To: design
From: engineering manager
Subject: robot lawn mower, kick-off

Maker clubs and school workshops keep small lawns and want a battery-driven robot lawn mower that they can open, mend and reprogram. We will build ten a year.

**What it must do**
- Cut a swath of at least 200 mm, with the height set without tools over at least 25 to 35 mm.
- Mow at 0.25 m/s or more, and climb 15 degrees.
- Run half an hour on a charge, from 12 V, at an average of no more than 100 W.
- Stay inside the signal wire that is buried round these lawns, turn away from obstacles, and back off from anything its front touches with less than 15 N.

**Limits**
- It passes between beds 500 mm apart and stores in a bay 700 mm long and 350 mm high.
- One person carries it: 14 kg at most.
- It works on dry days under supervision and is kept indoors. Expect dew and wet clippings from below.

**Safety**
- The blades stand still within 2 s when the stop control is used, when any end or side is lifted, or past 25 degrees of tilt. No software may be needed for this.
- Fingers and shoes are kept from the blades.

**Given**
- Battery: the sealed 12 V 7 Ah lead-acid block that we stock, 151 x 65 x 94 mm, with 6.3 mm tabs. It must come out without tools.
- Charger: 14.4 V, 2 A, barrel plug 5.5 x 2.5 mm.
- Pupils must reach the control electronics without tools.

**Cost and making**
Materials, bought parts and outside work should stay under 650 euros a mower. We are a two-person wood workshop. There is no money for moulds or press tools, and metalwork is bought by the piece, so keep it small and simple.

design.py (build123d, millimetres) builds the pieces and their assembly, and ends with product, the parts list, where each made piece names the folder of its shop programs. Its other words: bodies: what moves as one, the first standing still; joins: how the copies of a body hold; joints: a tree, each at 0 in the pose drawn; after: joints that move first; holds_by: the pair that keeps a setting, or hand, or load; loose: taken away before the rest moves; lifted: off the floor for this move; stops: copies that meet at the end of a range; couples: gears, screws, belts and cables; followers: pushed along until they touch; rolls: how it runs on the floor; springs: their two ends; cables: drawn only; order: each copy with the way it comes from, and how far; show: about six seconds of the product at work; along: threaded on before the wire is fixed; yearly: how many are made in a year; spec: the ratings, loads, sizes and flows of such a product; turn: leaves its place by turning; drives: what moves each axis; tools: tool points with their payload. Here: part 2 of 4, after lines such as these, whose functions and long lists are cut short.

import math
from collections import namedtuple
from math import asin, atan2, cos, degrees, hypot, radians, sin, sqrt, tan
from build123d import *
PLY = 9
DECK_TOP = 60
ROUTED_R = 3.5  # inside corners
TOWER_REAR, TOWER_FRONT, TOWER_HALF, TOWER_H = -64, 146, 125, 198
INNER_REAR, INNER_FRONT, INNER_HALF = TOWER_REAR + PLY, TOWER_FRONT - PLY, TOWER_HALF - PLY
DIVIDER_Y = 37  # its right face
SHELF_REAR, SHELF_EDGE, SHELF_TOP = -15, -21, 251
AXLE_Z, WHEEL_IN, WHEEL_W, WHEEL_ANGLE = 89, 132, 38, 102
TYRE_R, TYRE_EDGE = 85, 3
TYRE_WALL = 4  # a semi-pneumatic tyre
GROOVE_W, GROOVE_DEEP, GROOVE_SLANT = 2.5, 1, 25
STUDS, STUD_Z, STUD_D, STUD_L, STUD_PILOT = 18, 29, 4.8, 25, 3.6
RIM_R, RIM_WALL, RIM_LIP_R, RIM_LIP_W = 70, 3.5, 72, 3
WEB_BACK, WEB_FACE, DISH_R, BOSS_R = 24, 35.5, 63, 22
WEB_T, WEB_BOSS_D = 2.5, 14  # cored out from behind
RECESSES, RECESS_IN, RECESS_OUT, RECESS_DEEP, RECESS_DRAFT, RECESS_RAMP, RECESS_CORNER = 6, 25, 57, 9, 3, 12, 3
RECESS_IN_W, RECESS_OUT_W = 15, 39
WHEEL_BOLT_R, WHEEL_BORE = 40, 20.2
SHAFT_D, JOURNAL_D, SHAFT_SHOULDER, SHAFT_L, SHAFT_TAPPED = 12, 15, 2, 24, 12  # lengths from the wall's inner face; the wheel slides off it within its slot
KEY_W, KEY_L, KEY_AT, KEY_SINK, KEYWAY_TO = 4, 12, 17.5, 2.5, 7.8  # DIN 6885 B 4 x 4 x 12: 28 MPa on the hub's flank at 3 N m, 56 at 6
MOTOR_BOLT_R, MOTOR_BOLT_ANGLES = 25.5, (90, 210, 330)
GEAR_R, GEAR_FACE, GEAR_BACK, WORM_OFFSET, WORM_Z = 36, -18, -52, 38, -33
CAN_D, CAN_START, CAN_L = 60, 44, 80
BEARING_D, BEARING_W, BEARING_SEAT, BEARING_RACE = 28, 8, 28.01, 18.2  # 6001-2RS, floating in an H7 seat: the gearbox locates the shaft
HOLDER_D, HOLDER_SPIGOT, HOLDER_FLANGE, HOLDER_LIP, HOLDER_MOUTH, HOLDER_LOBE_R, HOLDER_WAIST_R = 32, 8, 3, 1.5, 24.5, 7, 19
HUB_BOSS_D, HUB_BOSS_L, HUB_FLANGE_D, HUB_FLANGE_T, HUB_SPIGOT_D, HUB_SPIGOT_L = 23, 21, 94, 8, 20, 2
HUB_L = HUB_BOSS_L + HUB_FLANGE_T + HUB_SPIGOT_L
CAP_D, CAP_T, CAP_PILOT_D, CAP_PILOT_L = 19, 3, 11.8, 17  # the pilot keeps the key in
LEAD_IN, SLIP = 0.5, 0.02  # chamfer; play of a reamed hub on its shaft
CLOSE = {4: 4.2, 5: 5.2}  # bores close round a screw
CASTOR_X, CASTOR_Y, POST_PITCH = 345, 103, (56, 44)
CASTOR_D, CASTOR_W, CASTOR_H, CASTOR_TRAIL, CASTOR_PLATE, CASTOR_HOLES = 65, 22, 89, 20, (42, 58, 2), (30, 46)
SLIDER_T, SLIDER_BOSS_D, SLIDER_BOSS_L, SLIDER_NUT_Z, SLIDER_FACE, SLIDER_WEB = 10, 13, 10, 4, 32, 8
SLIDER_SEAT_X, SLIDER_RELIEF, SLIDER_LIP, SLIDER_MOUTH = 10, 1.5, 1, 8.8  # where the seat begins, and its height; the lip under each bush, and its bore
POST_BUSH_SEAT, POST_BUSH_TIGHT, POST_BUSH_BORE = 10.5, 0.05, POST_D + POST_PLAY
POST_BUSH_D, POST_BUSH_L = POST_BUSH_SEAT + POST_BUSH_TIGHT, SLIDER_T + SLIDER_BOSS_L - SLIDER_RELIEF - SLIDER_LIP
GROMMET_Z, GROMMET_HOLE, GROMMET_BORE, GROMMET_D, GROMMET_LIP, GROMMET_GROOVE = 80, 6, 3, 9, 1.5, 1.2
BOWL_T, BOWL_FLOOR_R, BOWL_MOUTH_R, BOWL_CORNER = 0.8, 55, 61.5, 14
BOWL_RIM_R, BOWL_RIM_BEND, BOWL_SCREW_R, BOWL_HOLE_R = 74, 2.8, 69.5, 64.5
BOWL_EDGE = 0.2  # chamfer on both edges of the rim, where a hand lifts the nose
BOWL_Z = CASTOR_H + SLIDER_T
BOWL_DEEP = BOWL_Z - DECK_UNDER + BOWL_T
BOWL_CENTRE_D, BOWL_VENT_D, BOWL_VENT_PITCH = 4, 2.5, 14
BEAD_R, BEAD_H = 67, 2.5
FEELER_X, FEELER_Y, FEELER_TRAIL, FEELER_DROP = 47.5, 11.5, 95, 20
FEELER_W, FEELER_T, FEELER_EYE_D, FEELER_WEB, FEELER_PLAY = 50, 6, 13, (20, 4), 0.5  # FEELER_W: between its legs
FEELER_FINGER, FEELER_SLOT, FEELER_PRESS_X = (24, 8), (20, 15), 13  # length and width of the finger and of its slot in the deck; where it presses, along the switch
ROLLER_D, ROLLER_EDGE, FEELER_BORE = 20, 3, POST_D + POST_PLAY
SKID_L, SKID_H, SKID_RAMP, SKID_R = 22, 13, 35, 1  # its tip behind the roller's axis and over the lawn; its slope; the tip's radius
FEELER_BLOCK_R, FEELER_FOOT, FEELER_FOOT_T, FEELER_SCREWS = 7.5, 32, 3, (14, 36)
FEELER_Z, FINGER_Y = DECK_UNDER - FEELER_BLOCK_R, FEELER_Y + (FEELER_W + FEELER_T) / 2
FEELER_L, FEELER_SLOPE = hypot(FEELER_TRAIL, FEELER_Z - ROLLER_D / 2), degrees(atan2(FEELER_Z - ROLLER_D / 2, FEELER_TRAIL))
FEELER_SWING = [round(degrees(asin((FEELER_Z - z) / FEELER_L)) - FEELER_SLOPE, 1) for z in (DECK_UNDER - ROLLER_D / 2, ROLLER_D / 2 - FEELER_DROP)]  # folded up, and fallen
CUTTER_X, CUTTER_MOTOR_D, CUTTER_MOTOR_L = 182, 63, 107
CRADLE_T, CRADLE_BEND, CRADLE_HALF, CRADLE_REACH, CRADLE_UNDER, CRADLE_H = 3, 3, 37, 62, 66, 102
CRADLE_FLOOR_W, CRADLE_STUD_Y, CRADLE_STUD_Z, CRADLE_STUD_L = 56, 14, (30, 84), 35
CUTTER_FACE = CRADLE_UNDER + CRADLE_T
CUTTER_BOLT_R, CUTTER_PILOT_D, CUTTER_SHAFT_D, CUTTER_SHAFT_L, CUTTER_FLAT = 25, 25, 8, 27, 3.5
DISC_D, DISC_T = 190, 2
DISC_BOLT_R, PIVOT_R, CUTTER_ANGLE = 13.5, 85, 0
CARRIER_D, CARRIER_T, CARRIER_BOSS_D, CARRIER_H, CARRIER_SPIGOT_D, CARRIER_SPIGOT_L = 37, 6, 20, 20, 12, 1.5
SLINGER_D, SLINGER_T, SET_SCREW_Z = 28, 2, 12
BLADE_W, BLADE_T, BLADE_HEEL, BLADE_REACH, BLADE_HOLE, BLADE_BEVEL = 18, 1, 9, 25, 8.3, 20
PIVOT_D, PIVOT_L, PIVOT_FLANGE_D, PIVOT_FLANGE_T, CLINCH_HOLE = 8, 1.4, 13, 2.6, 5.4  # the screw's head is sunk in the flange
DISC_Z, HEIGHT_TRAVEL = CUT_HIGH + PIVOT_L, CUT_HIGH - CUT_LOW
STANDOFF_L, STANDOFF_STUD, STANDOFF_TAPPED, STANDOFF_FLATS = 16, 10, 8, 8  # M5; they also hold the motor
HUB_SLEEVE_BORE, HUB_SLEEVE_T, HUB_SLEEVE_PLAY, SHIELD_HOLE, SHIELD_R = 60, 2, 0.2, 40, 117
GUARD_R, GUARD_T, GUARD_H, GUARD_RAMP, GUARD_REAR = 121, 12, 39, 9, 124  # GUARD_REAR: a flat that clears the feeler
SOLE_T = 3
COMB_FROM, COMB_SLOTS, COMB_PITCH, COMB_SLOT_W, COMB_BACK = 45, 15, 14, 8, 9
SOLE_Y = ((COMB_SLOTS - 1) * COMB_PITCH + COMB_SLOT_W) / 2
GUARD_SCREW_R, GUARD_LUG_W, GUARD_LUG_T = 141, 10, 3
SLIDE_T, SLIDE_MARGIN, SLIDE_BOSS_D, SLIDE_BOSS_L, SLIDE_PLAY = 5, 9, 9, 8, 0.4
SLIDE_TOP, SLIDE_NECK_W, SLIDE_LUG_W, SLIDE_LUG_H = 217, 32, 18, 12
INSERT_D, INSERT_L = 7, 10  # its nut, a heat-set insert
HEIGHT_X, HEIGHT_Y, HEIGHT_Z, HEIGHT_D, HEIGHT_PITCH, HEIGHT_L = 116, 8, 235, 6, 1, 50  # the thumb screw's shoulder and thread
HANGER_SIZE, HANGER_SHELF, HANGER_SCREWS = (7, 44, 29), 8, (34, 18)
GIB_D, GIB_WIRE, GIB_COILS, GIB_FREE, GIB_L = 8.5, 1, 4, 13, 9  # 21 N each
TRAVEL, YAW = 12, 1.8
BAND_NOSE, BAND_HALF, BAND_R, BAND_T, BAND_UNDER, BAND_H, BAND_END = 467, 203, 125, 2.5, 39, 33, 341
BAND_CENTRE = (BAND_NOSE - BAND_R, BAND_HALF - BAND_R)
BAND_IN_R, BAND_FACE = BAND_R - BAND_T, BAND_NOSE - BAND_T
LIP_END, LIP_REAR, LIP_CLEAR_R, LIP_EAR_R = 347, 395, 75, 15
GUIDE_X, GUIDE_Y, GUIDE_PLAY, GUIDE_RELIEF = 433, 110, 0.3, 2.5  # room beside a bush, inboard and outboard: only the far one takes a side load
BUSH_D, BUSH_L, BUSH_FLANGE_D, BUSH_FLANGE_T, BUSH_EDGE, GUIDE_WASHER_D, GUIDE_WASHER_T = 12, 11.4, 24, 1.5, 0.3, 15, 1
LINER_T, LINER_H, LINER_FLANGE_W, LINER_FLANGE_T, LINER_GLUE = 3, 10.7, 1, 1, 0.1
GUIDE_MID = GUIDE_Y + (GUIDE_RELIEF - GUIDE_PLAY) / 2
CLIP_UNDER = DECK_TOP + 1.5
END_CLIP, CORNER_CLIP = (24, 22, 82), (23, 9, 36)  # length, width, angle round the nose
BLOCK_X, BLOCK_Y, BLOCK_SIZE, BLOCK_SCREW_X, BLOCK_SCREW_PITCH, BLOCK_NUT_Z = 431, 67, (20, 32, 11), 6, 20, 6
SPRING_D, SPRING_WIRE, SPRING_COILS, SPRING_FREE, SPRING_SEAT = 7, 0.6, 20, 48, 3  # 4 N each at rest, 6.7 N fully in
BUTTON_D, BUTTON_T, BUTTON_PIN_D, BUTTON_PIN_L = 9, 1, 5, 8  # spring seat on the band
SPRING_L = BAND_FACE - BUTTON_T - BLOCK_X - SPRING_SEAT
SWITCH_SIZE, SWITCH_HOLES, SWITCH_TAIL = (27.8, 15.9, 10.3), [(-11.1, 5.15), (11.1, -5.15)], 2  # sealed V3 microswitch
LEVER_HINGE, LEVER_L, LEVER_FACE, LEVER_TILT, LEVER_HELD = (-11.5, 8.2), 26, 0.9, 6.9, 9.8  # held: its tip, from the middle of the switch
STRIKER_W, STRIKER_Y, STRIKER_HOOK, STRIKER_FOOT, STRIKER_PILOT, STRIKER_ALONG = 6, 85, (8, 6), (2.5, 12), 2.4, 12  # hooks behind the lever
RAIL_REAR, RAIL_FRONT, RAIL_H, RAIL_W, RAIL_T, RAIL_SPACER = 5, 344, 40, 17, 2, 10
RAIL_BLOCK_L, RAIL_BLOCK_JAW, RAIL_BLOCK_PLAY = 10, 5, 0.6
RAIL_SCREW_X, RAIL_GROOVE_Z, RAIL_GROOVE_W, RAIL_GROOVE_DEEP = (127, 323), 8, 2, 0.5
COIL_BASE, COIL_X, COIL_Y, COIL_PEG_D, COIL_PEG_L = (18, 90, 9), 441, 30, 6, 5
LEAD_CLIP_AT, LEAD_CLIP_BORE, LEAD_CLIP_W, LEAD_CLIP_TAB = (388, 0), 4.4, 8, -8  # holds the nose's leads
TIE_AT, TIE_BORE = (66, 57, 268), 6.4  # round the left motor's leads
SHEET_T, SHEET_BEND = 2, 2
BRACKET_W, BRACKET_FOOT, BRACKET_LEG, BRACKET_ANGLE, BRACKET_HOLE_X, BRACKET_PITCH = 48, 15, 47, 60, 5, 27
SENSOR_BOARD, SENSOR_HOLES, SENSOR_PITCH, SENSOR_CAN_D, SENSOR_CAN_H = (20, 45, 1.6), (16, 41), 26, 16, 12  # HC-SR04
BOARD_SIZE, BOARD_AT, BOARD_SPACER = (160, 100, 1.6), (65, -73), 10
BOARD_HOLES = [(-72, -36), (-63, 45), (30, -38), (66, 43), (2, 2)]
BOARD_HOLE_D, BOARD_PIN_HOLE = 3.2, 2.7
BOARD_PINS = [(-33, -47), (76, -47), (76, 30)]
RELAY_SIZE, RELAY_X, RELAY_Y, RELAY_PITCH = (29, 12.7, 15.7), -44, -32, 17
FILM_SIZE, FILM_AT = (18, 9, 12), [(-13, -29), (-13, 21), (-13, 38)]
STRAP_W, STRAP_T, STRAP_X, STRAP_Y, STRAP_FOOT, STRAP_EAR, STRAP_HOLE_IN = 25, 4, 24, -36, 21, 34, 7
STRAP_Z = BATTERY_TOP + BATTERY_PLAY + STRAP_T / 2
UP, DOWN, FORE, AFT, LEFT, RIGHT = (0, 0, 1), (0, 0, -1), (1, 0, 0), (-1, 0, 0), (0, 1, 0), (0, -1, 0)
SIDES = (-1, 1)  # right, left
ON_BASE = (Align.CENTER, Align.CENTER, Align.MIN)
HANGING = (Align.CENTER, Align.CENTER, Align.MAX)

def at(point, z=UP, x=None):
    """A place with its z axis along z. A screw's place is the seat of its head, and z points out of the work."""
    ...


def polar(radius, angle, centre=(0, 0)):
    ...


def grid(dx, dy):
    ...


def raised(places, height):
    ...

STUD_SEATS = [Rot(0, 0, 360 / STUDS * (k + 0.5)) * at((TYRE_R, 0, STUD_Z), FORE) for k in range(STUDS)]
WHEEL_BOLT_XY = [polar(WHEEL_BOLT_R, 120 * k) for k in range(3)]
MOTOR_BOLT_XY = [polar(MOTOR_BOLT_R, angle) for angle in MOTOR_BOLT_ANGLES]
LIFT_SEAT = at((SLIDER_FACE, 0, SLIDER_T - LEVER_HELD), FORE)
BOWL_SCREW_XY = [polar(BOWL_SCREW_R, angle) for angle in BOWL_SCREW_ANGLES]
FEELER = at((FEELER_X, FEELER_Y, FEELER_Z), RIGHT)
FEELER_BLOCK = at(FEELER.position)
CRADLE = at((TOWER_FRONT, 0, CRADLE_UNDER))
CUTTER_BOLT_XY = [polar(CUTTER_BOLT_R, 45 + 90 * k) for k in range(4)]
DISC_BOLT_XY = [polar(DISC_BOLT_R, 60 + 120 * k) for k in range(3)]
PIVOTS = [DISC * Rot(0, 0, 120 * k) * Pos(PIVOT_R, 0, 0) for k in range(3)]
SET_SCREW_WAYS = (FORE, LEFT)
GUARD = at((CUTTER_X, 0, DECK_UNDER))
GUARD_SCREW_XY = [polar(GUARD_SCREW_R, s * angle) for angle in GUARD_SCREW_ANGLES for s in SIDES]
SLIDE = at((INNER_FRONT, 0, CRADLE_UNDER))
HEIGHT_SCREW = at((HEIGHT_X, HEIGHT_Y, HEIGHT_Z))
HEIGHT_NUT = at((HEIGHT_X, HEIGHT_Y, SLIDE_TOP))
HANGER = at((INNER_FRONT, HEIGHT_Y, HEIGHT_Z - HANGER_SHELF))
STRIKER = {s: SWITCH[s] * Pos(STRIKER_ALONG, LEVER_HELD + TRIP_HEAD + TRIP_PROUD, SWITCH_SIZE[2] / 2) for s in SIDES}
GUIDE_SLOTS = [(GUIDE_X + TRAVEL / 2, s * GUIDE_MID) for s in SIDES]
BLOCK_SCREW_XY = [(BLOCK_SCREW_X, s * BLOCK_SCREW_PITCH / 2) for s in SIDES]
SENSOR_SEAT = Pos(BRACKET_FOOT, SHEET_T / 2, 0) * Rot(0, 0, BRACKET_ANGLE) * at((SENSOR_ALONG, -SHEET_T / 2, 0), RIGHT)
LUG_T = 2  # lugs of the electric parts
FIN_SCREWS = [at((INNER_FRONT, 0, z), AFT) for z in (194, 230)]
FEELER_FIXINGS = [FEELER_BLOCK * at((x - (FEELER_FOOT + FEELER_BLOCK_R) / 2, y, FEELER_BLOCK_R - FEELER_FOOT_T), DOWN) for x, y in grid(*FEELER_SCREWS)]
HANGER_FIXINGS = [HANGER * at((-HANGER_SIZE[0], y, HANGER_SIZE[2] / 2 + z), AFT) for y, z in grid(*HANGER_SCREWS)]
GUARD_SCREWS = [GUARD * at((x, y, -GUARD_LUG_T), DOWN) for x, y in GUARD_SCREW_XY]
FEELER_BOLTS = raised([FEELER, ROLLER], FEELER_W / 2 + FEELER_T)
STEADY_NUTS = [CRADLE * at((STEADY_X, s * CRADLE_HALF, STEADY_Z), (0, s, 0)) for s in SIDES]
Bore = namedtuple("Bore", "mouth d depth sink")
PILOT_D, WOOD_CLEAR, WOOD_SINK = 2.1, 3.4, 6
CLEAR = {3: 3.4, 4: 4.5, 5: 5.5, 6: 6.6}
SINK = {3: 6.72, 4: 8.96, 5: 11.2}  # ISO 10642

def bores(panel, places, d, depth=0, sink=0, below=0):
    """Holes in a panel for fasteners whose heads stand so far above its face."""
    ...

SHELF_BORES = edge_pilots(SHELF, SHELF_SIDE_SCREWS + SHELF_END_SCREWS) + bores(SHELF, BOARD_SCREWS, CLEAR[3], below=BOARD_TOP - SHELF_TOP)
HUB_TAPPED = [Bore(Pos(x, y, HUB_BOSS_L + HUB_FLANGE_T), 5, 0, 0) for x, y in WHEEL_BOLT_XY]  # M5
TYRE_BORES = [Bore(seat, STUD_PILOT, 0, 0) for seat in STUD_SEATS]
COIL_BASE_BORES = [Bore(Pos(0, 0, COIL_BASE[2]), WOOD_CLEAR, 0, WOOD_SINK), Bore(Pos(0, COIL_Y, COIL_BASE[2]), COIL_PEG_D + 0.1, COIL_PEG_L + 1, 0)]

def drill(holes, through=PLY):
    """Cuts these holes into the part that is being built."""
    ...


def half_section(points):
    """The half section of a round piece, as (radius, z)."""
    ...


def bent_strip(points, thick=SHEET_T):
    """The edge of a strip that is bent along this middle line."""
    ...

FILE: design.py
def make_shelf():
    with BuildPart() as shelf:
        with BuildSketch():
            Polygon((SHELF_REAR, -INNER_HALF), (INNER_FRONT, -INNER_HALF), (INNER_FRONT, SHELF_EDGE), (SHELF_REAR, SHELF_EDGE), align=None)
        extrude(amount=PLY)
        drill(SHELF_BORES)
    return shelf.part


# ---------------------------------------------------------------- wheels and their drives

def make_tyre():
    with BuildPart() as tyre:
        lip = WHEEL_W - RIM_LIP_W
        revolve(half_section([(RIM_R, 0), (TYRE_R, 0), (TYRE_R, WHEEL_W), (RIM_LIP_R, WHEEL_W), (RIM_LIP_R, lip), (RIM_R, lip)]), Axis.Z)
        fillet([e for e in tyre.edges().filter_by(GeomType.CIRCLE) if abs(e.radius - TYRE_R) < 0.01], TYRE_EDGE)
        with PolarLocations(TYRE_R, STUDS):  # herringbone tread
            for s in SIDES:
                with Locations(Location((0, 0, WHEEL_W / 2 + s * WHEEL_W / 4), (s * GROOVE_SLANT, 0, 0))):
                    Box(2 * GROOVE_DEEP, GROOVE_W, WHEEL_W / 2 - 2 * TYRE_EDGE, mode=Mode.SUBTRACT)
        drill(TYRE_BORES, TYRE_R - RIM_R + 1)
        with BuildSketch(Plane.XZ):  # its hollow
            with Locations(((RIM_R + TYRE_R) / 2, WHEEL_W / 2)):
                SlotOverall(WHEEL_W - 2 * TYRE_WALL, TYRE_R - RIM_R - 2 * TYRE_WALL, rotation=90)
        revolve(axis=Axis.Z, mode=Mode.SUBTRACT)
    return tyre.part


def recess_outline(inset, ramp, z):
    """A fan whose outer edge follows the rim, so far inside the recess's mouth; its inner edge lies further out by ramp."""
    slope = (RECESS_OUT_W - RECESS_IN_W) / 2 / (RECESS_OUT - RECESS_IN)
    side = [(x, RECESS_IN_W / 2 + slope * (x - RECESS_IN) - inset) for x in (RECESS_IN + ramp, RIM_R)]
    with BuildSketch(Plane.XY.offset(z)) as outline:
        Polygon(*[(x, -y) for x, y in side], *side[::-1], align=None)
        Circle(RECESS_OUT - inset, mode=Mode.INTERSECT)
        fillet(outline.vertices().filter_by(lambda v: abs(v.Y) > 0.1), RECESS_CORNER)
    return outline.sketch


def make_wheel_centre():
    recess = loft([recess_outline(0, 0, WEB_FACE), recess_outline(RECESS_DRAFT, RECESS_RAMP, WEB_FACE - RECESS_DEEP)])
    recess_back = loft([recess_outline(-WEB_T, -WEB_T, WEB_FACE), recess_outline(RECESS_DRAFT - WEB_T, RECESS_RAMP - WEB_T, WEB_BACK)])
    with BuildPart() as wheel:
        bore, inside, lip, skin = WHEEL_BORE / 2, RIM_R - RIM_WALL, WHEEL_W - RIM_LIP_W, WEB_FACE - WEB_T
        revolve(half_section([(bore + LEAD_IN, WEB_BACK), (bore + RIM_WALL, WEB_BACK), (bore + RIM_WALL, skin), (inside, skin), (inside, 0), (RIM_R, 0), (RIM_R, lip), (RIM_LIP_R, lip),
                              (RIM_LIP_R, WHEEL_W - 1), (RIM_LIP_R - 1, WHEEL_W), (RIM_R - 1, WHEEL_W), (DISH_R, WEB_FACE), (BOSS_R, WEB_FACE), (BOSS_R - 4, WHEEL_W - 0.5),
                              (bore + 1, WHEEL_W - 0.5), (bore, WHEEL_W - 1.5), (bore, WEB_BACK + LEAD_IN)]), Axis.Z)
        with Locations([(x, y, WEB_BACK) for x, y in WHEEL_BOLT_XY]):
            Cylinder(WEB_BOSS_D / 2, skin - WEB_BACK, align=ON_BASE)
        with PolarLocations(0, RECESSES, start_angle=180 / RECESSES):
            add(recess_back)
            add(recess, mode=Mode.SUBTRACT)
        with Locations(WHEEL_BOLT_XY):
            Hole(CLEAR[5] / 2)
        drill([Bore(seat, STUD_PILOT, STUD_L + 2, 0) for seat in STUD_SEATS])
    return wheel.part


def make_wheel_hub():
    with BuildPart() as hub:
        bore, boss, flange, spigot, face, c = (SHAFT_D + SLIP) / 2, HUB_BOSS_D / 2, HUB_FLANGE_D / 2, HUB_SPIGOT_D / 2, HUB_BOSS_L + HUB_FLANGE_T, LEAD_IN
        revolve(half_section([(bore + c, 0), (boss - c, 0), (boss, c), (boss, HUB_BOSS_L), (flange - c, HUB_BOSS_L), (flange, HUB_BOSS_L + c),
                              (flange, face - c), (flange - c, face), (spigot, face), (spigot, HUB_L - c), (spigot - c, HUB_L), (bore, HUB_L), (bore, c)]), Axis.Z)
        Box(KEYWAY_TO, KEY_W, HUB_L, align=(Align.MIN, Align.CENTER, Align.MIN), mode=Mode.SUBTRACT)
        drill(HUB_TAPPED, HUB_FLANGE_T)
    return hub.part


def flanged(shank_d, shank, flange_d, flange, bore, edge=0):
    with BuildPart() as bush:
        Cylinder(flange_d / 2, flange, align=ON_BASE)
        Cylinder(shank_d / 2, flange + shank, align=ON_BASE)
        if edge:
            chamfer(bush.edges().group_by(Axis.Z)[-1], edge)
        Hole(bore / 2)
    return bush.part


def make_hub_cap():  # clamps hub and inner ring against the shaft's shoulder
    return flanged(CAP_PILOT_D, CAP_PILOT_L, CAP_D, CAP_T, CLOSE[4], LEAD_IN)


def make_bearing_holder():
    with BuildPart() as holder:
        Cylinder(HOLDER_D / 2, HOLDER_SPIGOT, align=ON_BASE)
        with BuildSketch(Plane.XY.offset(HOLDER_SPIGOT)) as flange:
            RegularPolygon(2 * HOLDER_WAIST_R + 1, 3, rotation=MOTOR_BOLT_ANGLES[0])
            fillet(flange.vertices(), HOLDER_LOBE_R)
        extrude(amount=HOLDER_FLANGE)
        Cylinder(BEARING_SEAT / 2, HOLDER_SPIGOT + HOLDER_FLANGE - HOLDER_LIP, align=ON_BASE, mode=Mode.SUBTRACT)
        Hole(HOLDER_MOUTH / 2)
        chamfer(holder.edges().group_by(Axis.Z)[0], LEAD_IN)
        with Locations(MOTOR_BOLT_XY):
            Hole(CLEAR[6] / 2)
    return holder.part


def gearbox(hand):
    """Die-cast case of a wiper-type worm gearmotor, feet on z = 0."""
    with BuildPart() as case:
        with Locations((0, 0, GEAR_FACE)):
            Cylinder(GEAR_R, GEAR_FACE - GEAR_BACK - 6, align=HANGING)
        fillet(case.edges().group_by(Axis.Z)[-1], 4)
        with Locations((0, 0, GEAR_BACK)):
            Cone(GEAR_R - 8, GEAR_R - 3, 6, align=ON_BASE)  # pressed cover
            with Locations((0, 12, 0)):
                Box(20, 12, 6, align=HANGING)  # two-pole socket
        with Locations((0, 0, GEAR_FACE)):
            Cone(14, 11, -GEAR_FACE - 0.5, align=ON_BASE)  # nose with the output bush
            with Locations(MOTOR_BOLT_XY):
                Cylinder(6.5, -GEAR_FACE, align=ON_BASE)
            with PolarLocations(MOTOR_BOLT_R / 2 + 3, 3, start_angle=MOTOR_BOLT_ANGLES[0]):
                Box(12, 3, -GEAR_FACE - 4, align=ON_BASE)
        with Locations(at((-hand * GEAR_R, WORM_OFFSET, WORM_Z), (hand, 0, 0))):
            Cylinder(11, GEAR_R + CAN_START - 4, align=ON_BASE)
            with Locations((0, 0, GEAR_R + CAN_START)):
                Cylinder(CAN_D / 2 + 1, 5, align=HANGING)  # flange of the motor
        with Locations(MOTOR_BOLT_XY):
            Hole(6 / 2, 16)  # M6
        Cylinder(JOURNAL_D / 2 + 0.05, -GEAR_BACK - 10, align=HANGING, mode=Mode.SUBTRACT)
    return case.part


def make_right_gearbox():
    return gearbox(1)


def make_left_gearbox():
    return gearbox(-1)


def make_motor_can():
    with BuildPart() as can:
        Cylinder(CAN_D / 2, CAN_L, align=ON_BASE)
        fillet(can.edges().group_by(Axis.Z)[-1], 8)
        Cylinder(9, CAN_L + 5, align=ON_BASE)  # end bearing
        fillet(can.edges().group_by(Axis.Z)[-1], 3)
    return can.part


def make_output_shaft():
    with BuildPart() as shaft:
        start, seat = GEAR_BACK + 10.2, SHAFT_D / 2
        revolve(half_section([(0, start), (JOURNAL_D / 2, start), (JOURNAL_D / 2, SHAFT_SHOULDER), (seat, SHAFT_SHOULDER), (seat, SHAFT_L - LEAD_IN), (seat - LEAD_IN, SHAFT_L), (0, SHAFT_L)]), Axis.Z)
        with Locations((0, 0, SHAFT_L)):
            Hole(4 / 2, SHAFT_TAPPED)  # M4
        with BuildSketch(Plane.YZ.offset(seat - KEY_SINK)):
            with Locations((0, KEY_AT + KEY_L / 2)):  # the keyway runs out at the shaft's end
                SlotCenterToCenter(2 * KEY_L, KEY_W, rotation=90)
        extrude(amount=KEY_W, mode=Mode.SUBTRACT)
    return shaft.part


def make_key():
    with BuildPart() as key:
        Box(KEY_L, KEY_W, KEY_W, align=ON_BASE)
    return key.part


def make_inner_ring():
    return ring(SHAFT_D, BEARING_RACE - 0.1, BEARING_W)


def make_outer_ring():
    return ring(BEARING_RACE + 0.1, BEARING_D, BEARING_W)


# ---------------------------------------------------------------- castors

BOWL_INSIDE = [(0, 0), (BOWL_FLOOR_R, 0), (BOWL_MOUTH_R, BOWL_DEEP), (BOWL_RIM_R, BOWL_DEEP)]
BOWL_LEAN = atan2(BOWL_MOUTH_R - BOWL_FLOOR_R, BOWL_DEEP)


def bowl_outside(z):
    """Outer radius of the bowl's wall, z from its floor."""
    return BOWL_FLOOR_R + z * tan(BOWL_LEAN) + BOWL_T / cos(BOWL_LEAN)


GROMMET = at((0, bowl_outside(BOWL_Z - GROMMET_Z), BOWL_Z - GROMMET_Z), (0, cos(BOWL_LEAN), -sin(BOWL_LEAN)))
BOWL_BORES = ([Bore(at((x, y, -BOWL_T), DOWN), CLEAR[5], 0, 0) for x, y in grid(*POST_PITCH)]
              + [Bore(at((x, y, -BOWL_T), DOWN), BOWL_VENT_D, 0, 0) for x, y in grid(BOWL_VENT_PITCH, BOWL_VENT_PITCH)]
              + [Bore(at((x, y, BOWL_DEEP)), WOOD_CLEAR, 0, 0) for x, y in BOWL_SCREW_XY] + [Bore(GROMMET, GROMMET_HOLE, 4, 0)])


def make_bowl():
    with BuildPart() as bowl:
        with BuildSketch(Plane.XZ) as section:
            outside = [(BOWL_RIM_R, BOWL_DEEP - BOWL_T), (bowl_outside(BOWL_DEEP - BOWL_T), BOWL_DEEP - BOWL_T), (bowl_outside(-BOWL_T), -BOWL_T), (0, -BOWL_T)]
            Polygon(*(BOWL_INSIDE + outside)[::-1], align=None)
            for corner, radius in ((BOWL_INSIDE[1], BOWL_CORNER), (outside[2], BOWL_CORNER + BOWL_T), (BOWL_INSIDE[2], BOWL_RIM_BEND), (outside[1], BOWL_RIM_BEND - BOWL_T)):
                fillet(section.vertices().sort_by_distance(corner)[0], radius)
            chamfer(section.vertices().group_by(Axis.X)[-1], BOWL_EDGE)
        revolve(axis=Axis.Z)
        Hole(BOWL_CENTRE_D / 2)
        drill(BOWL_BORES, BOWL_T)
    return bowl.part


def make_sealant():
    with BuildPart() as bead:
        top = BOWL_Z - DECK_TOP
        revolve(half_section([(bowl_outside(top - BEAD_H), top - BEAD_H), (BEAD_R, top - 0.5), (BEAD_R, top), (BOWL_HOLE_R, top), (BOWL_HOLE_R, top + 4), (bowl_outside(top + 4), top + 4)]), Axis.Z)
    return bead.part


def make_grommet():
    with BuildPart() as grommet:
        Cylinder(GROMMET_D / 2, GROMMET_GROOVE + 2 * GROMMET_LIP)
        fillet(grommet.edges().filter_by(GeomType.CIRCLE), 1)
        Cylinder(GROMMET_D / 2, GROMMET_GROOVE, mode=Mode.SUBTRACT)
        Cylinder(GROMMET_HOLE / 2, GROMMET_GROOVE)
        Hole(GROMMET_BORE / 2)
    return grommet.part


SLIDER_CORNERS = [(x, y, SLIDER_T if x > SLIDER_SEAT_X else SLIDER_T - SLIDER_RELIEF) for x, y in grid(*POST_PITCH)]
SLIDER_REAMED = [Bore(Pos(x, y, top), POST_BUSH_SEAT, top + SLIDER_BOSS_L - SLIDER_LIP, POST_BUSH_SEAT + 2 * BUSH_EDGE) for x, y, top in SLIDER_CORNERS]  # seats of the bushes, H7


def make_castor_slider():
    with BuildPart() as slider:
        with BuildSketch():
            RectangleRounded(POST_PITCH[0] + SLIDER_BOSS_D, POST_PITCH[1] + SLIDER_BOSS_D, SLIDER_BOSS_D / 2)
            Circle(CASTOR_HOLES[0] / 2, mode=Mode.SUBTRACT)
        extrude(amount=SLIDER_T)
        with Locations((SLIDER_SEAT_X, 0, SLIDER_T)):  # clear of the bowl's floor behind the seat
            Box(BOWL_FLOOR_R, 2 * BOWL_FLOOR_R, SLIDER_RELIEF, align=(Align.MAX, Align.CENTER, Align.MAX), mode=Mode.SUBTRACT)
        with Locations(grid(*POST_PITCH)):
            Cylinder(SLIDER_BOSS_D / 2, SLIDER_BOSS_L, align=HANGING)
        with Locations((SLIDER_FACE, 0)):  # seat of the switch
            Box(SLIDER_WEB, POST_PITCH[1], SLIDER_WEB, align=(Align.MAX, Align.CENTER, Align.MAX))
            Box(SLIDER_WEB, SWITCH_SIZE[0] + 2 * SWITCH_TAIL, 2 * SLIDER_T, align=(Align.MIN, Align.CENTER, Align.CENTER), mode=Mode.SUBTRACT)
        drill(SLIDER_REAMED)
        with Locations(grid(*POST_PITCH)):
            Hole(SLIDER_MOUTH / 2)
        drill([Bore(LIFT_SEAT * Pos(x, y), STRIKER_PILOT, 7, 0) for x, y in SWITCH_HOLES])
        with Locations(grid(*CASTOR_HOLES)):
            Hole(CLEAR[4] / 2)
        with BuildSketch(Plane.XY.offset(SLIDER_NUT_Z)):  # pockets for M4 nuts
            with Locations(grid(*CASTOR_HOLES)):
                RegularPolygon(7.3 / 2, 6, major_radius=False)
        extrude(amount=SLIDER_T, mode=Mode.SUBTRACT)
    return slider.part


def make_post_bush():
    with BuildPart() as bush:
        Cylinder(POST_BUSH_D / 2, POST_BUSH_L, align=ON_BASE)
        Hole(POST_BUSH_BORE / 2)
        chamfer(bush.edges().group_by(Axis.Z)[0], BUSH_EDGE)
    return bush.part


CASTOR_AXLE = (-CASTOR_TRAIL, 0, CASTOR_D / 2 - CASTOR_H)
CASTOR_CROWN, CASTOR_FORK = -CASTOR_PLATE[2] - 8, CASTOR_W + 5


def make_castor_plate():
    with BuildPart() as plate:
        Box(*CASTOR_PLATE, align=HANGING)
        fillet(plate.edges().filter_by(Axis.Z), 5)
        with Locations(grid(*CASTOR_HOLES)):
            Hole(CLEAR[4] / 2)
        with Locations((0, 0, -CASTOR_PLATE[2])):
            Cone(18.4, 14.4, 3.9, align=HANGING)  # upper ball race
            Cylinder(4, 10.4, align=HANGING)  # king pin
        with Locations((0, 0, CASTOR_CROWN - 2.2)):
            Cone(3.6, 5.8, 1.8, align=HANGING)
    return plate.part


def make_castor_fork():
    with BuildPart() as fork:
        with BuildSketch(Plane.YZ):
            with Locations((0, CASTOR_CROWN - CASTOR_H)):
                RectangleRounded(CASTOR_FORK + 4, 2 * CASTOR_H, 5)
                RectangleRounded(CASTOR_FORK, 2 * CASTOR_H - 4, 3, mode=Mode.SUBTRACT)
        extrude(amount=CASTOR_D, both=True)
        with BuildSketch(Plane.XZ) as cheek:
            foot = CASTOR_AXLE[2] - 8
            Polygon((-20, CASTOR_CROWN), (-CASTOR_TRAIL - 9, foot), (-CASTOR_TRAIL + 6, foot), (20, CASTOR_CROWN - 8), (20, CASTOR_CROWN), align=None)
            fillet(cheek.vertices().group_by(Axis.Y)[0], 6)
        extrude(amount=CASTOR_D, both=True, mode=Mode.INTERSECT)
        with Locations((0, 0, CASTOR_CROWN)):
            Cone(20, 18.4, 4, align=ON_BASE)  # lower ball race
            Cylinder(4.1, 12, mode=Mode.SUBTRACT)
        with Locations(at(CASTOR_AXLE, LEFT)):
            Cylinder(3, CASTOR_FORK + 4)
        with Locations([at(CASTOR_AXLE, (0, s, 0)) * Pos(0, 0, CASTOR_FORK / 2 + 2) for s in SIDES]):
            Cone(5, 3.5, 2, align=ON_BASE)  # heads of the riveted axle
    return fork.part

def make_castor_wheel():
    with BuildPart() as wheel:
        Cylinder(CASTOR_D / 2, CASTOR_W)
        fillet(wheel.edges().filter_by(GeomType.CIRCLE), 4)
        with Locations([(0, 0, s * CASTOR_W / 2) for s in SIDES]):
            Cylinder(0.35 * CASTOR_D, 0.6 * CASTOR_W, mode=Mode.SUBTRACT)
        Cylinder(7.5, CASTOR_FORK - 0.4)
        Hole(3.1)
    return wheel.part


# ---------------------------------------------------------------- feeler

def make_feeler_arm():
    """A fork that hangs from the origin, with z across the mower; both legs end in a skid, and the left one goes on as the finger."""
    finger_l, finger_w = FEELER_FINGER
    sole = ROLLER_D / 2 - FEELER_EYE_D / 2 - FEELER_Z
    tip = (-FEELER_TRAIL - SKID_L, SKID_H - FEELER_Z)
    heel = (tip[0] + (tip[1] - sole) / tan(radians(SKID_RAMP)), sole)
    with BuildPart() as arm:
        for s in SIDES:
            with BuildSketch(Plane.XY.offset(s * FEELER_W / 2)) as leg:
                Polygon(tip, heel, (-FEELER_TRAIL, sole), (0, 0), polar(FEELER_EYE_D / 2, FEELER_SLOPE + 90), align=None)
                fillet(leg.vertices().sort_by(Axis.X)[0], SKID_R)
                with Locations(polar(-FEELER_L / 2, FEELER_SLOPE)):
                    SlotCenterToCenter(FEELER_L, FEELER_EYE_D, rotation=FEELER_SLOPE)
                if s < 0:
                    with Locations(polar(finger_l / 2, 90 - FEELER_SWING[1])):
                        SlotCenterToCenter(finger_l, finger_w, rotation=90 - FEELER_SWING[1])
            extrude(amount=s * FEELER_T)
        with BuildSketch():
            with Locations(polar(-2 * FEELER_L / 3, FEELER_SLOPE)):
                SlotOverall(*FEELER_WEB, rotation=FEELER_SLOPE)
        extrude(amount=FEELER_W / 2, both=True)
        drill(bores(FEELER, FEELER_BOLTS, CLOSE[5]), FEELER_W + 2 * FEELER_T)
    return arm.part


def make_feeler_block():
    wide = FEELER_W - 2 * FEELER_PLAY
    with BuildPart() as block:
        with BuildSketch(Plane.XZ):
            Circle(FEELER_BLOCK_R)
            Rectangle(2 * FEELER_BLOCK_R, FEELER_BLOCK_R, align=(Align.CENTER, Align.MIN))
            with Locations((0, FEELER_BLOCK_R)):
                Rectangle(FEELER_FOOT, FEELER_FOOT_T, align=(Align.MAX, Align.MAX))
        extrude(amount=wide / 2, both=True)
        drill([Bore(at((0, s * wide / 2, 0), (0, s, 0)), FEELER_BORE, wide / 2, FEELER_BORE + 2 * LEAD_IN) for s in SIDES])
        drill(bores(FEELER_BLOCK, FEELER_FIXINGS, WOOD_CLEAR), FEELER_FOOT_T)
    return block.part


def make_feeler_roller():
    with BuildPart() as roller:
        Cylinder(ROLLER_D / 2, FEELER_W - 2 * FEELER_PLAY)
        fillet(roller.edges().filter_by(GeomType.CIRCLE), ROLLER_EDGE)
        Hole(FEELER_BORE / 2)
        chamfer([e for e in roller.edges().filter_by(GeomType.CIRCLE) if abs(2 * e.radius - FEELER_BORE) < 0.01], LEAD_IN)
    return roller.part


# ---------------------------------------------------------------- cutter

CRADLE_CORNER = CRADLE_BEND + CRADLE_T
CRADLE_EDGE_R, CRADLE_PILOT = 2, CUTTER_PILOT_D + 0.3
CRADLE_STUD_BORES = [Bore(at((0, s * CRADLE_STUD_Y, z), AFT), 5, 0, 0) for s in SIDES for z in CRADLE_STUD_Z]  # clinch studs M5
CRADLE_TAPPED = bores(CRADLE, STEADY_NUTS, 3)  # M3
CARRIER_TAPPED = [Bore(at((x, y, 0), DOWN), 4, 0, 0) for x, y in DISC_BOLT_XY]  # M4
CARRIER_SET = [Bore(at(Vector(way) * CARRIER_BOSS_D / 2 + Vector(0, 0, SET_SCREW_Z), way), 4, 0, 0) for way in SET_SCREW_WAYS]  # M4
PIVOT_BORES = [Bore(at((0, 0, 0), DOWN), CLOSE[4], 0, SINK[4])]


def make_cradle():
    with BuildPart() as cradle:
        with BuildSketch(Plane.XY.offset(CRADLE_CORNER)):  # web and cheeks
            with Locations((CRADLE_REACH, 0)):
                RectangleRounded(2 * CRADLE_REACH, 2 * CRADLE_HALF, CRADLE_CORNER)
                RectangleRounded(2 * (CRADLE_REACH - CRADLE_T), 2 * (CRADLE_HALF - CRADLE_T), CRADLE_BEND, mode=Mode.SUBTRACT)
                Rectangle(CRADLE_REACH, 2 * CRADLE_HALF, align=(Align.MIN, Align.CENTER), mode=Mode.SUBTRACT)
        extrude(amount=CRADLE_H - CRADLE_CORNER)
        with BuildSketch(Plane.XZ):  # floor
            with Locations((CRADLE_REACH, CRADLE_H)):
                RectangleRounded(2 * CRADLE_REACH, 2 * CRADLE_H, CRADLE_CORNER)
                RectangleRounded(2 * (CRADLE_REACH - CRADLE_T), 2 * (CRADLE_H - CRADLE_T), CRADLE_BEND, mode=Mode.SUBTRACT)
            Rectangle(CRADLE_REACH, CRADLE_CORNER, align=(Align.MIN, Align.MIN), mode=Mode.INTERSECT)
        extrude(amount=CRADLE_FLOOR_W / 2, both=True)
        front = cradle.edges().group_by(Axis.X)[-1]
        fillet([e for e in front if abs(e.length - CRADLE_T) < 0.01], CRADLE_EDGE_R)
        with Locations((CUTTER_X - TOWER_FRONT, 0, CRADLE_T)):
            Hole(CRADLE_PILOT / 2, CRADLE_T)
            with Locations(CUTTER_BOLT_XY):
                Hole(CLEAR[5] / 2, CRADLE_T)
        drill(CRADLE_STUD_BORES + CRADLE_TAPPED, CRADLE_T)
    return cradle.part


def make_cutter_motor():
    with BuildPart() as motor:
        Cylinder(CUTTER_MOTOR_D / 2, CUTTER_MOTOR_L, align=ON_BASE)
        fillet(motor.edges().group_by(Axis.Z)[-1], 4)
        chamfer(motor.edges().group_by(Axis.Z)[0], 1)
        with Locations((0, 0, CUTTER_MOTOR_L)):
            Cone(15, 13, 4, align=ON_BASE)  # cap over the upper bearing
            with Locations([(0, s * 23) for s in SIDES]):
                Cylinder(3.5, 2, align=ON_BASE)  # tie bolts
        for z in (12, CUTTER_MOTOR_L - 20):  # seams of the end shields
            with Locations((0, 0, z)):
                Torus(CUTTER_MOTOR_D / 2, 0.4, mode=Mode.SUBTRACT)
        Cylinder(CUTTER_PILOT_D / 2, CRADLE_T - 0.5, align=HANGING)
        with Locations(CUTTER_BOLT_XY):
            Hole(5 / 2, 11)  # M5
        Hole(CUTTER_SHAFT_D / 2 + 0.05, CUTTER_MOTOR_L - 5)
    return motor.part


def make_cutter_shaft():
    with BuildPart() as shaft:
        with Locations((0, 0, -CUTTER_SHAFT_L)):
            Cylinder(CUTTER_SHAFT_D / 2, CUTTER_SHAFT_L + CUTTER_MOTOR_L - 5.2, align=ON_BASE)
        chamfer(shaft.edges().group_by(Axis.Z)[0], 0.4)
        for way in SET_SCREW_WAYS:
            with Locations(at(Vector(way) * CUTTER_FLAT + Vector(0, 0, DISC_Z + DISC_T + SET_SCREW_Z - CUTTER_FACE), way, UP)):
                Box(8, CUTTER_SHAFT_D, 1, align=ON_BASE, mode=Mode.SUBTRACT)  # flat for a set screw
    return shaft.part


def make_cutter_hub():
    with BuildPart() as hub:
        bore, spigot, flange, boss, slinger, c = (CUTTER_SHAFT_D + SLIP) / 2, CARRIER_SPIGOT_D / 2, CARRIER_D / 2, CARRIER_BOSS_D / 2, SLINGER_D / 2, LEAD_IN
        revolve(half_section([(bore, -CARRIER_SPIGOT_L), (spigot - c, -CARRIER_SPIGOT_L), (spigot, c - CARRIER_SPIGOT_L), (spigot, 0), (flange - c, 0), (flange, c), (flange, CARRIER_T - c),
                              (flange - c, CARRIER_T), (boss, CARRIER_T), (boss, CARRIER_H - SLINGER_T), (slinger, CARRIER_H - SLINGER_T), (slinger, CARRIER_H - c), (slinger - c, CARRIER_H),
                              (bore + c, CARRIER_H), (bore, CARRIER_H - c)]), Axis.Z)
        drill(CARRIER_TAPPED, CARRIER_T)
        drill(CARRIER_SET, boss)
    return hub.part


def make_cutter_disc():
    with BuildPart() as disc:
        Cylinder(DISC_D / 2, DISC_T, align=ON_BASE)
        Hole(CARRIER_SPIGOT_D / 2 + 0.1)
        with Locations(DISC_BOLT_XY):
            Hole(CLEAR[4] / 2)
        with PolarLocations(PIVOT_R, len(PIVOTS)):  # for self-clinching nuts M4
            Hole(CLINCH_HOLE / 2)
    return disc.part


def make_blade():
    with BuildPart() as blade:
        with BuildSketch(Plane.YZ.offset(-BLADE_HEEL)):
            land = BLADE_W / 2 - BLADE_T / tan(radians(BLADE_BEVEL))
            Polygon((-BLADE_W / 2, 0), (BLADE_W / 2, 0), (land, BLADE_T), (-land, BLADE_T), align=None)
        extrude(amount=BLADE_HEEL + BLADE_REACH)
        Hole(BLADE_HOLE / 2)
    return blade.part


def make_blade_pivot():
    with BuildPart() as pivot:
        add(flanged(PIVOT_D, PIVOT_L, PIVOT_FLANGE_D, PIVOT_FLANGE_T, CLOSE[4]))
        drill(PIVOT_BORES, PIVOT_FLANGE_T)
    return pivot.part


def shield_blank():
    with BuildSketch() as blank:
        Circle(SHIELD_R)
        Circle(SHIELD_HOLE / 2, mode=Mode.SUBTRACT)
        with Locations(CUTTER_BOLT_XY):
            Circle(CLEAR[5] / 2, mode=Mode.SUBTRACT)
    return blank.sketch


def make_shield():
    blank = shield_blank()
    with BuildPart() as shield:
        extrude(blank, SHEET_T, dir=UP)
    return shield.part


def make_guard():
    with BuildPart() as guard:
        outside = GUARD_R + GUARD_T
        revolve(half_section([(GUARD_R, -GUARD_H), (outside - GUARD_RAMP, -GUARD_H), (outside, GUARD_RAMP - GUARD_H), (outside, 0), (GUARD_R, 0)]), Axis.Z)
        split(bisect_by=Plane.YZ.offset(-GUARD_REAR))
        with BuildSketch(Plane.XY.offset(-GUARD_H)):  # soles
            Circle(GUARD_R + 1)
            Rectangle(2 * outside, 2 * SOLE_Y, mode=Mode.SUBTRACT)
        extrude(amount=SOLE_T)
        with Locations((COMB_FROM, 0, -COMB_BACK)):
            with GridLocations(0, COMB_PITCH, 1, COMB_SLOTS):
                Box(GUARD_R, COMB_SLOT_W, GUARD_H, align=(Align.MIN, Align.CENTER, Align.MAX), mode=Mode.SUBTRACT)
        with Locations([(CASTOR_X - CUTTER_X, s * CASTOR_Y) for s in SIDES]):  # clear of the bowls' rims
            Cylinder(BOWL_RIM_R + 1, 2 * BOWL_T, align=HANGING, mode=Mode.SUBTRACT)
        with BuildSketch():  # lugs under the deck
            for x, y in GUARD_SCREW_XY:
                with Locations((x / 2, y / 2)):
                    SlotCenterToCenter(GUARD_SCREW_R, GUARD_LUG_W, rotation=degrees(atan2(y, x)))
            Circle(GUARD_R + 1, mode=Mode.SUBTRACT)
        extrude(amount=-GUARD_LUG_T)
        drill(bores(GUARD, GUARD_SCREWS, WOOD_CLEAR), GUARD_LUG_T)
    return guard.part


def make_hub_sleeve():  # round the standoffs: it keeps fingers and grass from the hub
    return ring(HUB_SLEEVE_BORE, HUB_SLEEVE_BORE + 2 * HUB_SLEEVE_T, STANDOFF_L - HUB_SLEEVE_PLAY)


def make_height_slide():
    low, high = CRADLE_STUD_Z
    top, studs = SLIDE_TOP - CRADLE_UNDER, [at((0, s * CRADLE_STUD_Y, z), FORE) for z in CRADLE_STUD_Z for s in SIDES]
    with BuildPart() as slide:
        with BuildSketch(Plane.YZ):
            with Locations((0, (low + high) / 2)):
                RectangleRounded(2 * (CRADLE_STUD_Y + SLIDE_MARGIN), high - low + 2 * SLIDE_MARGIN, 4)
            with Locations((HEIGHT_Y, top)):
                Rectangle(SLIDE_NECK_W, top - high, align=(Align.CENTER, Align.MAX))
        extrude(amount=-SLIDE_T)
        with BuildSketch(Plane.XY.offset(top)):  # the nut
            with Locations((HEIGHT_X - INNER_FRONT, HEIGHT_Y)):
                Circle(SLIDE_LUG_W / 2)
                Rectangle(INNER_FRONT - HEIGHT_X, SLIDE_LUG_W, align=(Align.MIN, Align.CENTER))
        extrude(amount=-SLIDE_LUG_H)
        with Locations(studs):
            Cylinder(SLIDE_BOSS_D / 2, SLIDE_BOSS_L, align=ON_BASE)
        chamfer(slide.edges().group_by(Axis.X)[-1], LEAD_IN)
        drill(bores(Pos(), raised(studs, SLIDE_BOSS_L), CLOSE[5] + 0.1), SLIDE_BOSS_L + SLIDE_T)
        drill(bores(SLIDE, FIN_SCREWS[:1], 8, below=-SLIDE_T), SLIDE_T)  # lets the driver through to the fin's screw
        drill(bores(SLIDE, [HEIGHT_NUT], INSERT_D), SLIDE_LUG_H)
    return slide.part


def make_height_hanger():
    with BuildPart() as hanger:
        Box(*HANGER_SIZE, align=(Align.MAX, Align.CENTER, Align.MIN))
        fillet(hanger.edges().filter_by(Axis.X), 3)
        with BuildSketch():
            with Locations((HEIGHT_X - INNER_FRONT, 0)):
                Circle(SLIDE_LUG_W / 2)
                Rectangle(INNER_FRONT - HEIGHT_X, SLIDE_LUG_W, align=(Align.MIN, Align.CENTER))
        extrude(amount=HANGER_SHELF)
        drill(bores(HANGER, [HEIGHT_SCREW], HEIGHT_D + SLIDE_PLAY), HANGER_SHELF)
        drill(bores(HANGER, HANGER_FIXINGS, WOOD_CLEAR), HANGER_SIZE[0])
    return hanger.part


def make_gib_spring():
    return ring(GIB_D - 2 * GIB_WIRE, GIB_D, GIB_L)


# ---------------------------------------------------------------- bumper

def nose_outline(inset, rear):
    """What the band encloses, so far inside its outer face, from x = rear on; x counts from the nose."""
    with BuildSketch() as nose:
        with Locations((-inset, 0)):
            RectangleRounded(BAND_NOSE, 2 * (BAND_HALF - inset), BAND_R - inset, align=(Align.MAX, Align.CENTER))
        split(bisect_by=Plane.YZ.offset(rear - BAND_NOSE))
    return nose.sketch


def make_band():
    with BuildPart() as band:
        extrude(nose_outline(0, BAND_END), BAND_H, dir=UP)
        extrude(nose_outline(BAND_T, BAND_END), BAND_H, dir=UP, mode=Mode.SUBTRACT)
    return band.part


def guide_slot(grown=0):
    """The room that a bush has in the bumper, whose ends are the stops, grown by so much all round."""
    with BuildSketch() as slot:
        RectangleRounded(BUSH_D + TRAVEL + 2 * grown, BUSH_D + GUIDE_PLAY + GUIDE_RELIEF + 2 * grown, BUSH_D / 2 + grown)
    return slot.sketch


def make_bumper_lip():
    nose, seat = nose_outline(BAND_T, LIP_END), guide_slot(LINER_T + LINER_GLUE)
    with BuildPart() as lip:
        with BuildSketch() as plan:
            add(nose)
            with Locations([(CASTOR_X + TRAVEL - LIP_CLEAR_R - BAND_NOSE, s * CASTOR_Y) for s in SIDES]):  # clear of the bowls' screws
                SlotCenterToCenter(2 * LIP_CLEAR_R, 2 * LIP_CLEAR_R, mode=Mode.SUBTRACT)
            with Locations((LIP_REAR - BAND_NOSE, 0)):
                Rectangle(LIP_CLEAR_R, 2 * CASTOR_Y, align=(Align.MAX, Align.CENTER), mode=Mode.SUBTRACT)
            with Locations([(GUIDE_X - BAND_NOSE, s * GUIDE_MID) for s in SIDES]):  # ears
                Circle(LIP_EAR_R)
            fillet([v for v in plan.vertices() if abs(hypot(v.X + BAND_NOSE - GUIDE_X, abs(v.Y) - GUIDE_MID) - LIP_EAR_R) < 0.01], ROUTED_R)
            with Locations([(x - BAND_NOSE, y) for x, y in GUIDE_SLOTS]):  # seats of the liners
                add(seat, mode=Mode.SUBTRACT)
        extrude(amount=PLY)
    return lip.part


def make_guide_liner():
    flange, outside, inside = guide_slot(LINER_T + LINER_FLANGE_W), guide_slot(LINER_T), guide_slot()
    with BuildPart() as liner:
        extrude(flange, LINER_FLANGE_T, dir=UP)
        extrude(outside, LINER_H, dir=UP)
        chamfer(liner.edges().group_by(Axis.Z)[-1], BUSH_EDGE)
        extrude(inside, LINER_H, dir=UP, mode=Mode.SUBTRACT)
    return liner.part


def make_guide_bush():
    return flanged(BUSH_D, BUSH_L, BUSH_FLANGE_D, BUSH_FLANGE_T, CLOSE[5], BUSH_EDGE)


def band_clip(length, width, _):
    """A tab inside the band that laps over the deck; its back follows the band."""
    with BuildPart() as clip:
        with BuildSketch():
            RectangleRounded(2 * length, width, 2)
            with Locations((-BAND_IN_R, 0)):
                Circle(BAND_IN_R, mode=Mode.INTERSECT)
        extrude(amount=BAND_UNDER + BAND_H - CLIP_UNDER)
        chamfer(clip.edges().group_by(Axis.Z)[0].sort_by(Axis.X)[0], 1)
    return clip.part


def make_end_clip():
    return band_clip(*END_CLIP)


def make_corner_clip():
    return band_clip(*CORNER_CLIP)


def make_striker():
    """An arm from the band, past the end of the switch, whose hook lies behind the lever."""
    (hook_w, hook_t), (foot_t, foot_w) = STRIKER_HOOK, STRIKER_FOOT
    plan = STRIKER[1].inverse() * Pos(0, 0, STRIKER[1].position.Z)  # the mower's axes, as the striker sees them
    heel = (STRIKER[1] * Pos(hook_w, hook_t)).position.X
    with BuildPart() as striker:
        with BuildSketch(Plane(plan)) as arm:
            with Locations((heel, STRIKER_Y)):
                Rectangle(BAND_NOSE - heel, foot_w, align=(Align.MIN, Align.MIN))
            with Locations(BAND_CENTRE):  # its foot follows the band
                Circle(BAND_IN_R - foot_t, mode=Mode.SUBTRACT)
            with Locations((heel, STRIKER_Y)):
                Rectangle(BAND_NOSE - heel, STRIKER_W, align=(Align.MIN, Align.MIN))
            with Locations(BAND_CENTRE):
                Circle(BAND_IN_R, mode=Mode.INTERSECT)
            fillet(arm.vertices().sort_by_distance((BAND_FACE - foot_t, STRIKER_Y + STRIKER_W, 0))[0], 2)
        extrude(amount=STRIKER_W / 2, both=True)
        with Locations((-hook_w / 2, 0)):
            Box(1.5 * hook_w, hook_t, STRIKER_W, align=(Align.MIN, Align.MIN, Align.CENTER))
        ends = striker.edges().filter_by(Axis.Z).group_by(Axis.X)
        fillet(ends[0] + ends[-1], 1)
        drill([Bore(at((0, 0, 0), RIGHT), STRIKER_PILOT, 0, 0)], hook_t)
    return striker.part


def make_spring_block():
    with BuildPart() as block:
        Box(*BLOCK_SIZE, align=(Align.MIN, Align.CENTER, Align.MIN))
        fillet(block.edges().filter_by(Axis.Z), 2)
        drill([Bore(at((BLOCK_SIZE[0], 0, BLOCK_SIZE[2] / 2), FORE), SPRING_D + 0.8, BLOCK_SIZE[0] - SPRING_SEAT, SPRING_D + 1.8)])
        with Locations(BLOCK_SCREW_XY):
            Hole(CLEAR[3] / 2)
        with BuildSketch(Plane.XY.offset(BLOCK_NUT_Z)):  # pockets for M3 lock nuts
            with Locations(BLOCK_SCREW_XY):
                RegularPolygon(5.8 / 2, 6, major_radius=False)
        extrude(amount=BLOCK_SIZE[2], mode=Mode.SUBTRACT)
    return block.part


def make_spring():
    return ring(SPRING_D - 2 * SPRING_WIRE, SPRING_D, SPRING_L)


def make_spring_button():
    with BuildPart() as button:
        Cylinder(BUTTON_D / 2, BUTTON_T, align=ON_BASE)
        Cylinder(BUTTON_PIN_D / 2, BUTTON_T + BUTTON_PIN_L, align=ON_BASE)
        chamfer(button.edges().group_by(Axis.Z)[-1], 0.8)
    return button.part


def rail_section():
    """The rail's section as (outward, up), its outer face at 0."""
    h, g = RAIL_H / 2, RAIL_GROOVE_W / 2
    upper = [(0, RAIL_GROOVE_Z - g), (-RAIL_GROOVE_DEEP, RAIL_GROOVE_Z), (0, RAIL_GROOVE_Z + g), (0, h - 1), (-1, h), (-RAIL_W, h), (-RAIL_W, h - RAIL_T), (-RAIL_T, h - RAIL_T)]
    return upper + [(u, -v) for u, v in upper[::-1]]


def rail_bores(s):
    return [Bore(at((x - RAIL_REAR, 0, 0), (0, s, 0)), WOOD_CLEAR, 0, 0) for x in RAIL_SCREW_X]


def rail(s):
    with BuildPart() as channel:
        with BuildSketch(Plane.YZ):
            Polygon(*[(s * u, s * v) for u, v in rail_section()], align=None)
        extrude(amount=RAIL_FRONT - RAIL_REAR)
        drill(rail_bores(s), RAIL_T)
    return channel.part


def make_right_rail():
    return rail(-1)


def make_left_rail():
    return rail(1)


def make_rail_block():
    """Fills the rail and clasps the deck's edge, so that the screw only pulls; z points from the rail to the deck."""
    with BuildPart() as block:
        Box(RAIL_BLOCK_L, RAIL_H - 2 * RAIL_T - RAIL_BLOCK_PLAY, RAIL_SPACER + RAIL_BLOCK_JAW, align=ON_BASE)
        with Locations((0, 0, RAIL_SPACER)):
            Box(RAIL_BLOCK_L, PLY + RAIL_BLOCK_PLAY, RAIL_BLOCK_JAW, align=ON_BASE, mode=Mode.SUBTRACT)
        chamfer(block.edges().filter_by(Axis.X).group_by(Axis.Z)[-1] + block.edges().filter_by(Axis.X).group_by(Axis.Z)[0], LEAD_IN)
        Hole(WOOD_CLEAR / 2)
    return block.part


def make_switch_body():
    length, height, thick = SWITCH_SIZE
    with BuildPart() as body:
        Box(length, height, thick, align=ON_BASE)
        fillet(body.edges().filter_by(Axis.Z), 1)
        with Locations([(*LEVER_HINGE, z) for z in (1.2, thick - 1.2)]):
            Box(3, 2, 2.4)  # ears that hold the lever's pin
        with Locations((*LEVER_HINGE, thick / 2)):
            Cylinder(0.8, thick - 2, mode=Mode.SUBTRACT)
        with Locations(SWITCH_HOLES):
            Hole(3.1 / 2)
        with Locations(at((6.3, height / 2, thick / 2), LEFT)):
            Hole(2, 6)
        with Locations(at((-length / 2, 0, thick / 2), AFT)):
            Cylinder(1.8, SWITCH_TAIL, align=ON_BASE)  # the moulded leads leave here
    return body.part


def make_switch_lever():
    thick = SWITCH_SIZE[2]
    with BuildPart() as lever:
        with Locations(Location((*LEVER_HINGE, thick / 2), (0, 0, LEVER_TILT))):
            Cylinder(0.7, thick - 2.2)
            with Locations((LEVER_L / 2, LEVER_FACE - 0.25, 0)):
                Box(LEVER_L, 0.5, 4.4)
        with Locations(at((6.3, 10.85, thick / 2), RIGHT)):
            Cylinder(1.5, 4, align=ON_BASE)  # plunger
    return lever.part


def make_coil_base():
    with BuildPart() as base:
        Box(*COIL_BASE, align=ON_BASE)
        fillet(base.edges().filter_by(Axis.Z), 2)
        drill(COIL_BASE_BORES, COIL_BASE[2])
    return base.part


def make_pickup_coil():
    with BuildPart() as coil:
        revolve(half_section([(0, -COIL_PEG_L), (COIL_PEG_D / 2, -COIL_PEG_L), (COIL_PEG_D / 2, 0), (9, 0), (10, 2), (10, 11), (7, 15), (5, 21), (2.5, 25), (0, 25)]), Axis.Z)
    return coil.part


def make_lead_clip():
    with BuildPart() as clip:
        with BuildSketch(Plane.YZ):
            with Locations((0, LEAD_CLIP_BORE / 2 + 1)):
                Circle(LEAD_CLIP_BORE / 2 + 1)
            Rectangle(LEAD_CLIP_W / 2 - LEAD_CLIP_TAB, LUG_T, align=(Align.MAX, Align.MIN))
            with Locations((0, LEAD_CLIP_BORE / 2 + 1)):
                Circle(LEAD_CLIP_BORE / 2, mode=Mode.SUBTRACT)
        extrude(amount=LEAD_CLIP_W / 2, both=True)
        with Locations((0, LEAD_CLIP_TAB)):
            Hole(WOOD_CLEAR / 2)
    return clip.part


def make_cable_tie():
    with BuildPart() as tie:
        Cylinder(TIE_BORE / 2 + 1, 4)
        with Locations((TIE_BORE / 2, 0)):
            Box(5, 6, 6, align=(Align.MIN, Align.CENTER, Align.CENTER))  # head
        Hole(TIE_BORE / 2)
    return tie.part


# ---------------------------------------------------------------- sensors, board and supply

BRACKET_LINE = [(0, SHEET_T / 2), (BRACKET_FOOT, SHEET_T / 2), polar(BRACKET_LEG, BRACKET_ANGLE, (BRACKET_FOOT, SHEET_T / 2))]
BRACKET_BORES = [Bore(at((BRACKET_HOLE_X, SHEET_T, s * BRACKET_PITCH / 2), LEFT), CLEAR[3], 0, 0) for s in SIDES]
BRACKET_TAPPED = [Bore(SENSOR_SEAT * Pos(x, y), 2, 0, 0) for x, y in grid(*SENSOR_HOLES)]  # M2
STRAP_LINE = [(STRAP_Y - STRAP_FOOT, STRAP_T / 2), (STRAP_Y, STRAP_T / 2), (STRAP_Y, STRAP_Z - DECK_TOP), (DIVIDER_Y - STRAP_T / 2, STRAP_Z - DECK_TOP), (DIVIDER_Y - STRAP_T / 2, STRAP_Z - DECK_TOP + STRAP_EAR)]
STRAP = at((STRAP_X, 0, DECK_TOP), FORE)


def make_sensor_bracket():
    with BuildPart() as bracket:
        extrude(bent_strip(BRACKET_LINE), BRACKET_W / 2, both=True)
        drill(BRACKET_BORES + BRACKET_TAPPED, SHEET_T)
    return bracket.part


def make_sensor_board():
    wide, long, thick = SENSOR_BOARD
    with BuildPart() as board:
        Box(wide, long, thick, align=ON_BASE)
        with Locations(grid(*SENSOR_HOLES)):
            Hole(2.2 / 2)
        with Locations((wide / 2 - 2, 0, thick)):
            Box(14, 10.2, 2.6, align=(Align.MIN, Align.CENTER, Align.MIN))  # four-pole header with its plug
    return board.part


def make_transducers():
    with BuildPart() as cans:
        with Locations([(0, s * SENSOR_PITCH / 2) for s in SIDES]):
            Cylinder(SENSOR_CAN_D / 2, SENSOR_CAN_H, align=ON_BASE)
        with BuildSketch():  # the crystal between them
            with Locations((-4, 0)):
                SlotOverall(14, 4.5, rotation=90)
        extrude(amount=3.5)
        with Locations([(0, s * SENSOR_PITCH / 2, SENSOR_CAN_H) for s in SIDES]):
            Hole(SENSOR_CAN_D / 2 - 2, 2)
    return cans.part


def make_sensor_mesh():
    with BuildPart() as mesh:
        Cylinder(SENSOR_CAN_D / 2 - 2, 1, align=ON_BASE)
    return mesh.part


def make_control_board():
    with BuildPart() as board:
        Box(*BOARD_SIZE, align=ON_BASE)
        with Locations(BOARD_HOLES):
            Hole(BOARD_HOLE_D / 2)
        with Locations(BOARD_PINS):
            Hole(BOARD_PIN_HOLE / 2)
    return board.part


def potted(size, edge=0.6):
    with BuildPart() as case:
        Box(*size, align=ON_BASE)
        fillet(case.edges().group_by(Axis.Z)[-1], edge)
    return case.part


def make_board_relay():
    return potted(RELAY_SIZE)


def make_film_capacitor():
    return potted(FILM_SIZE)
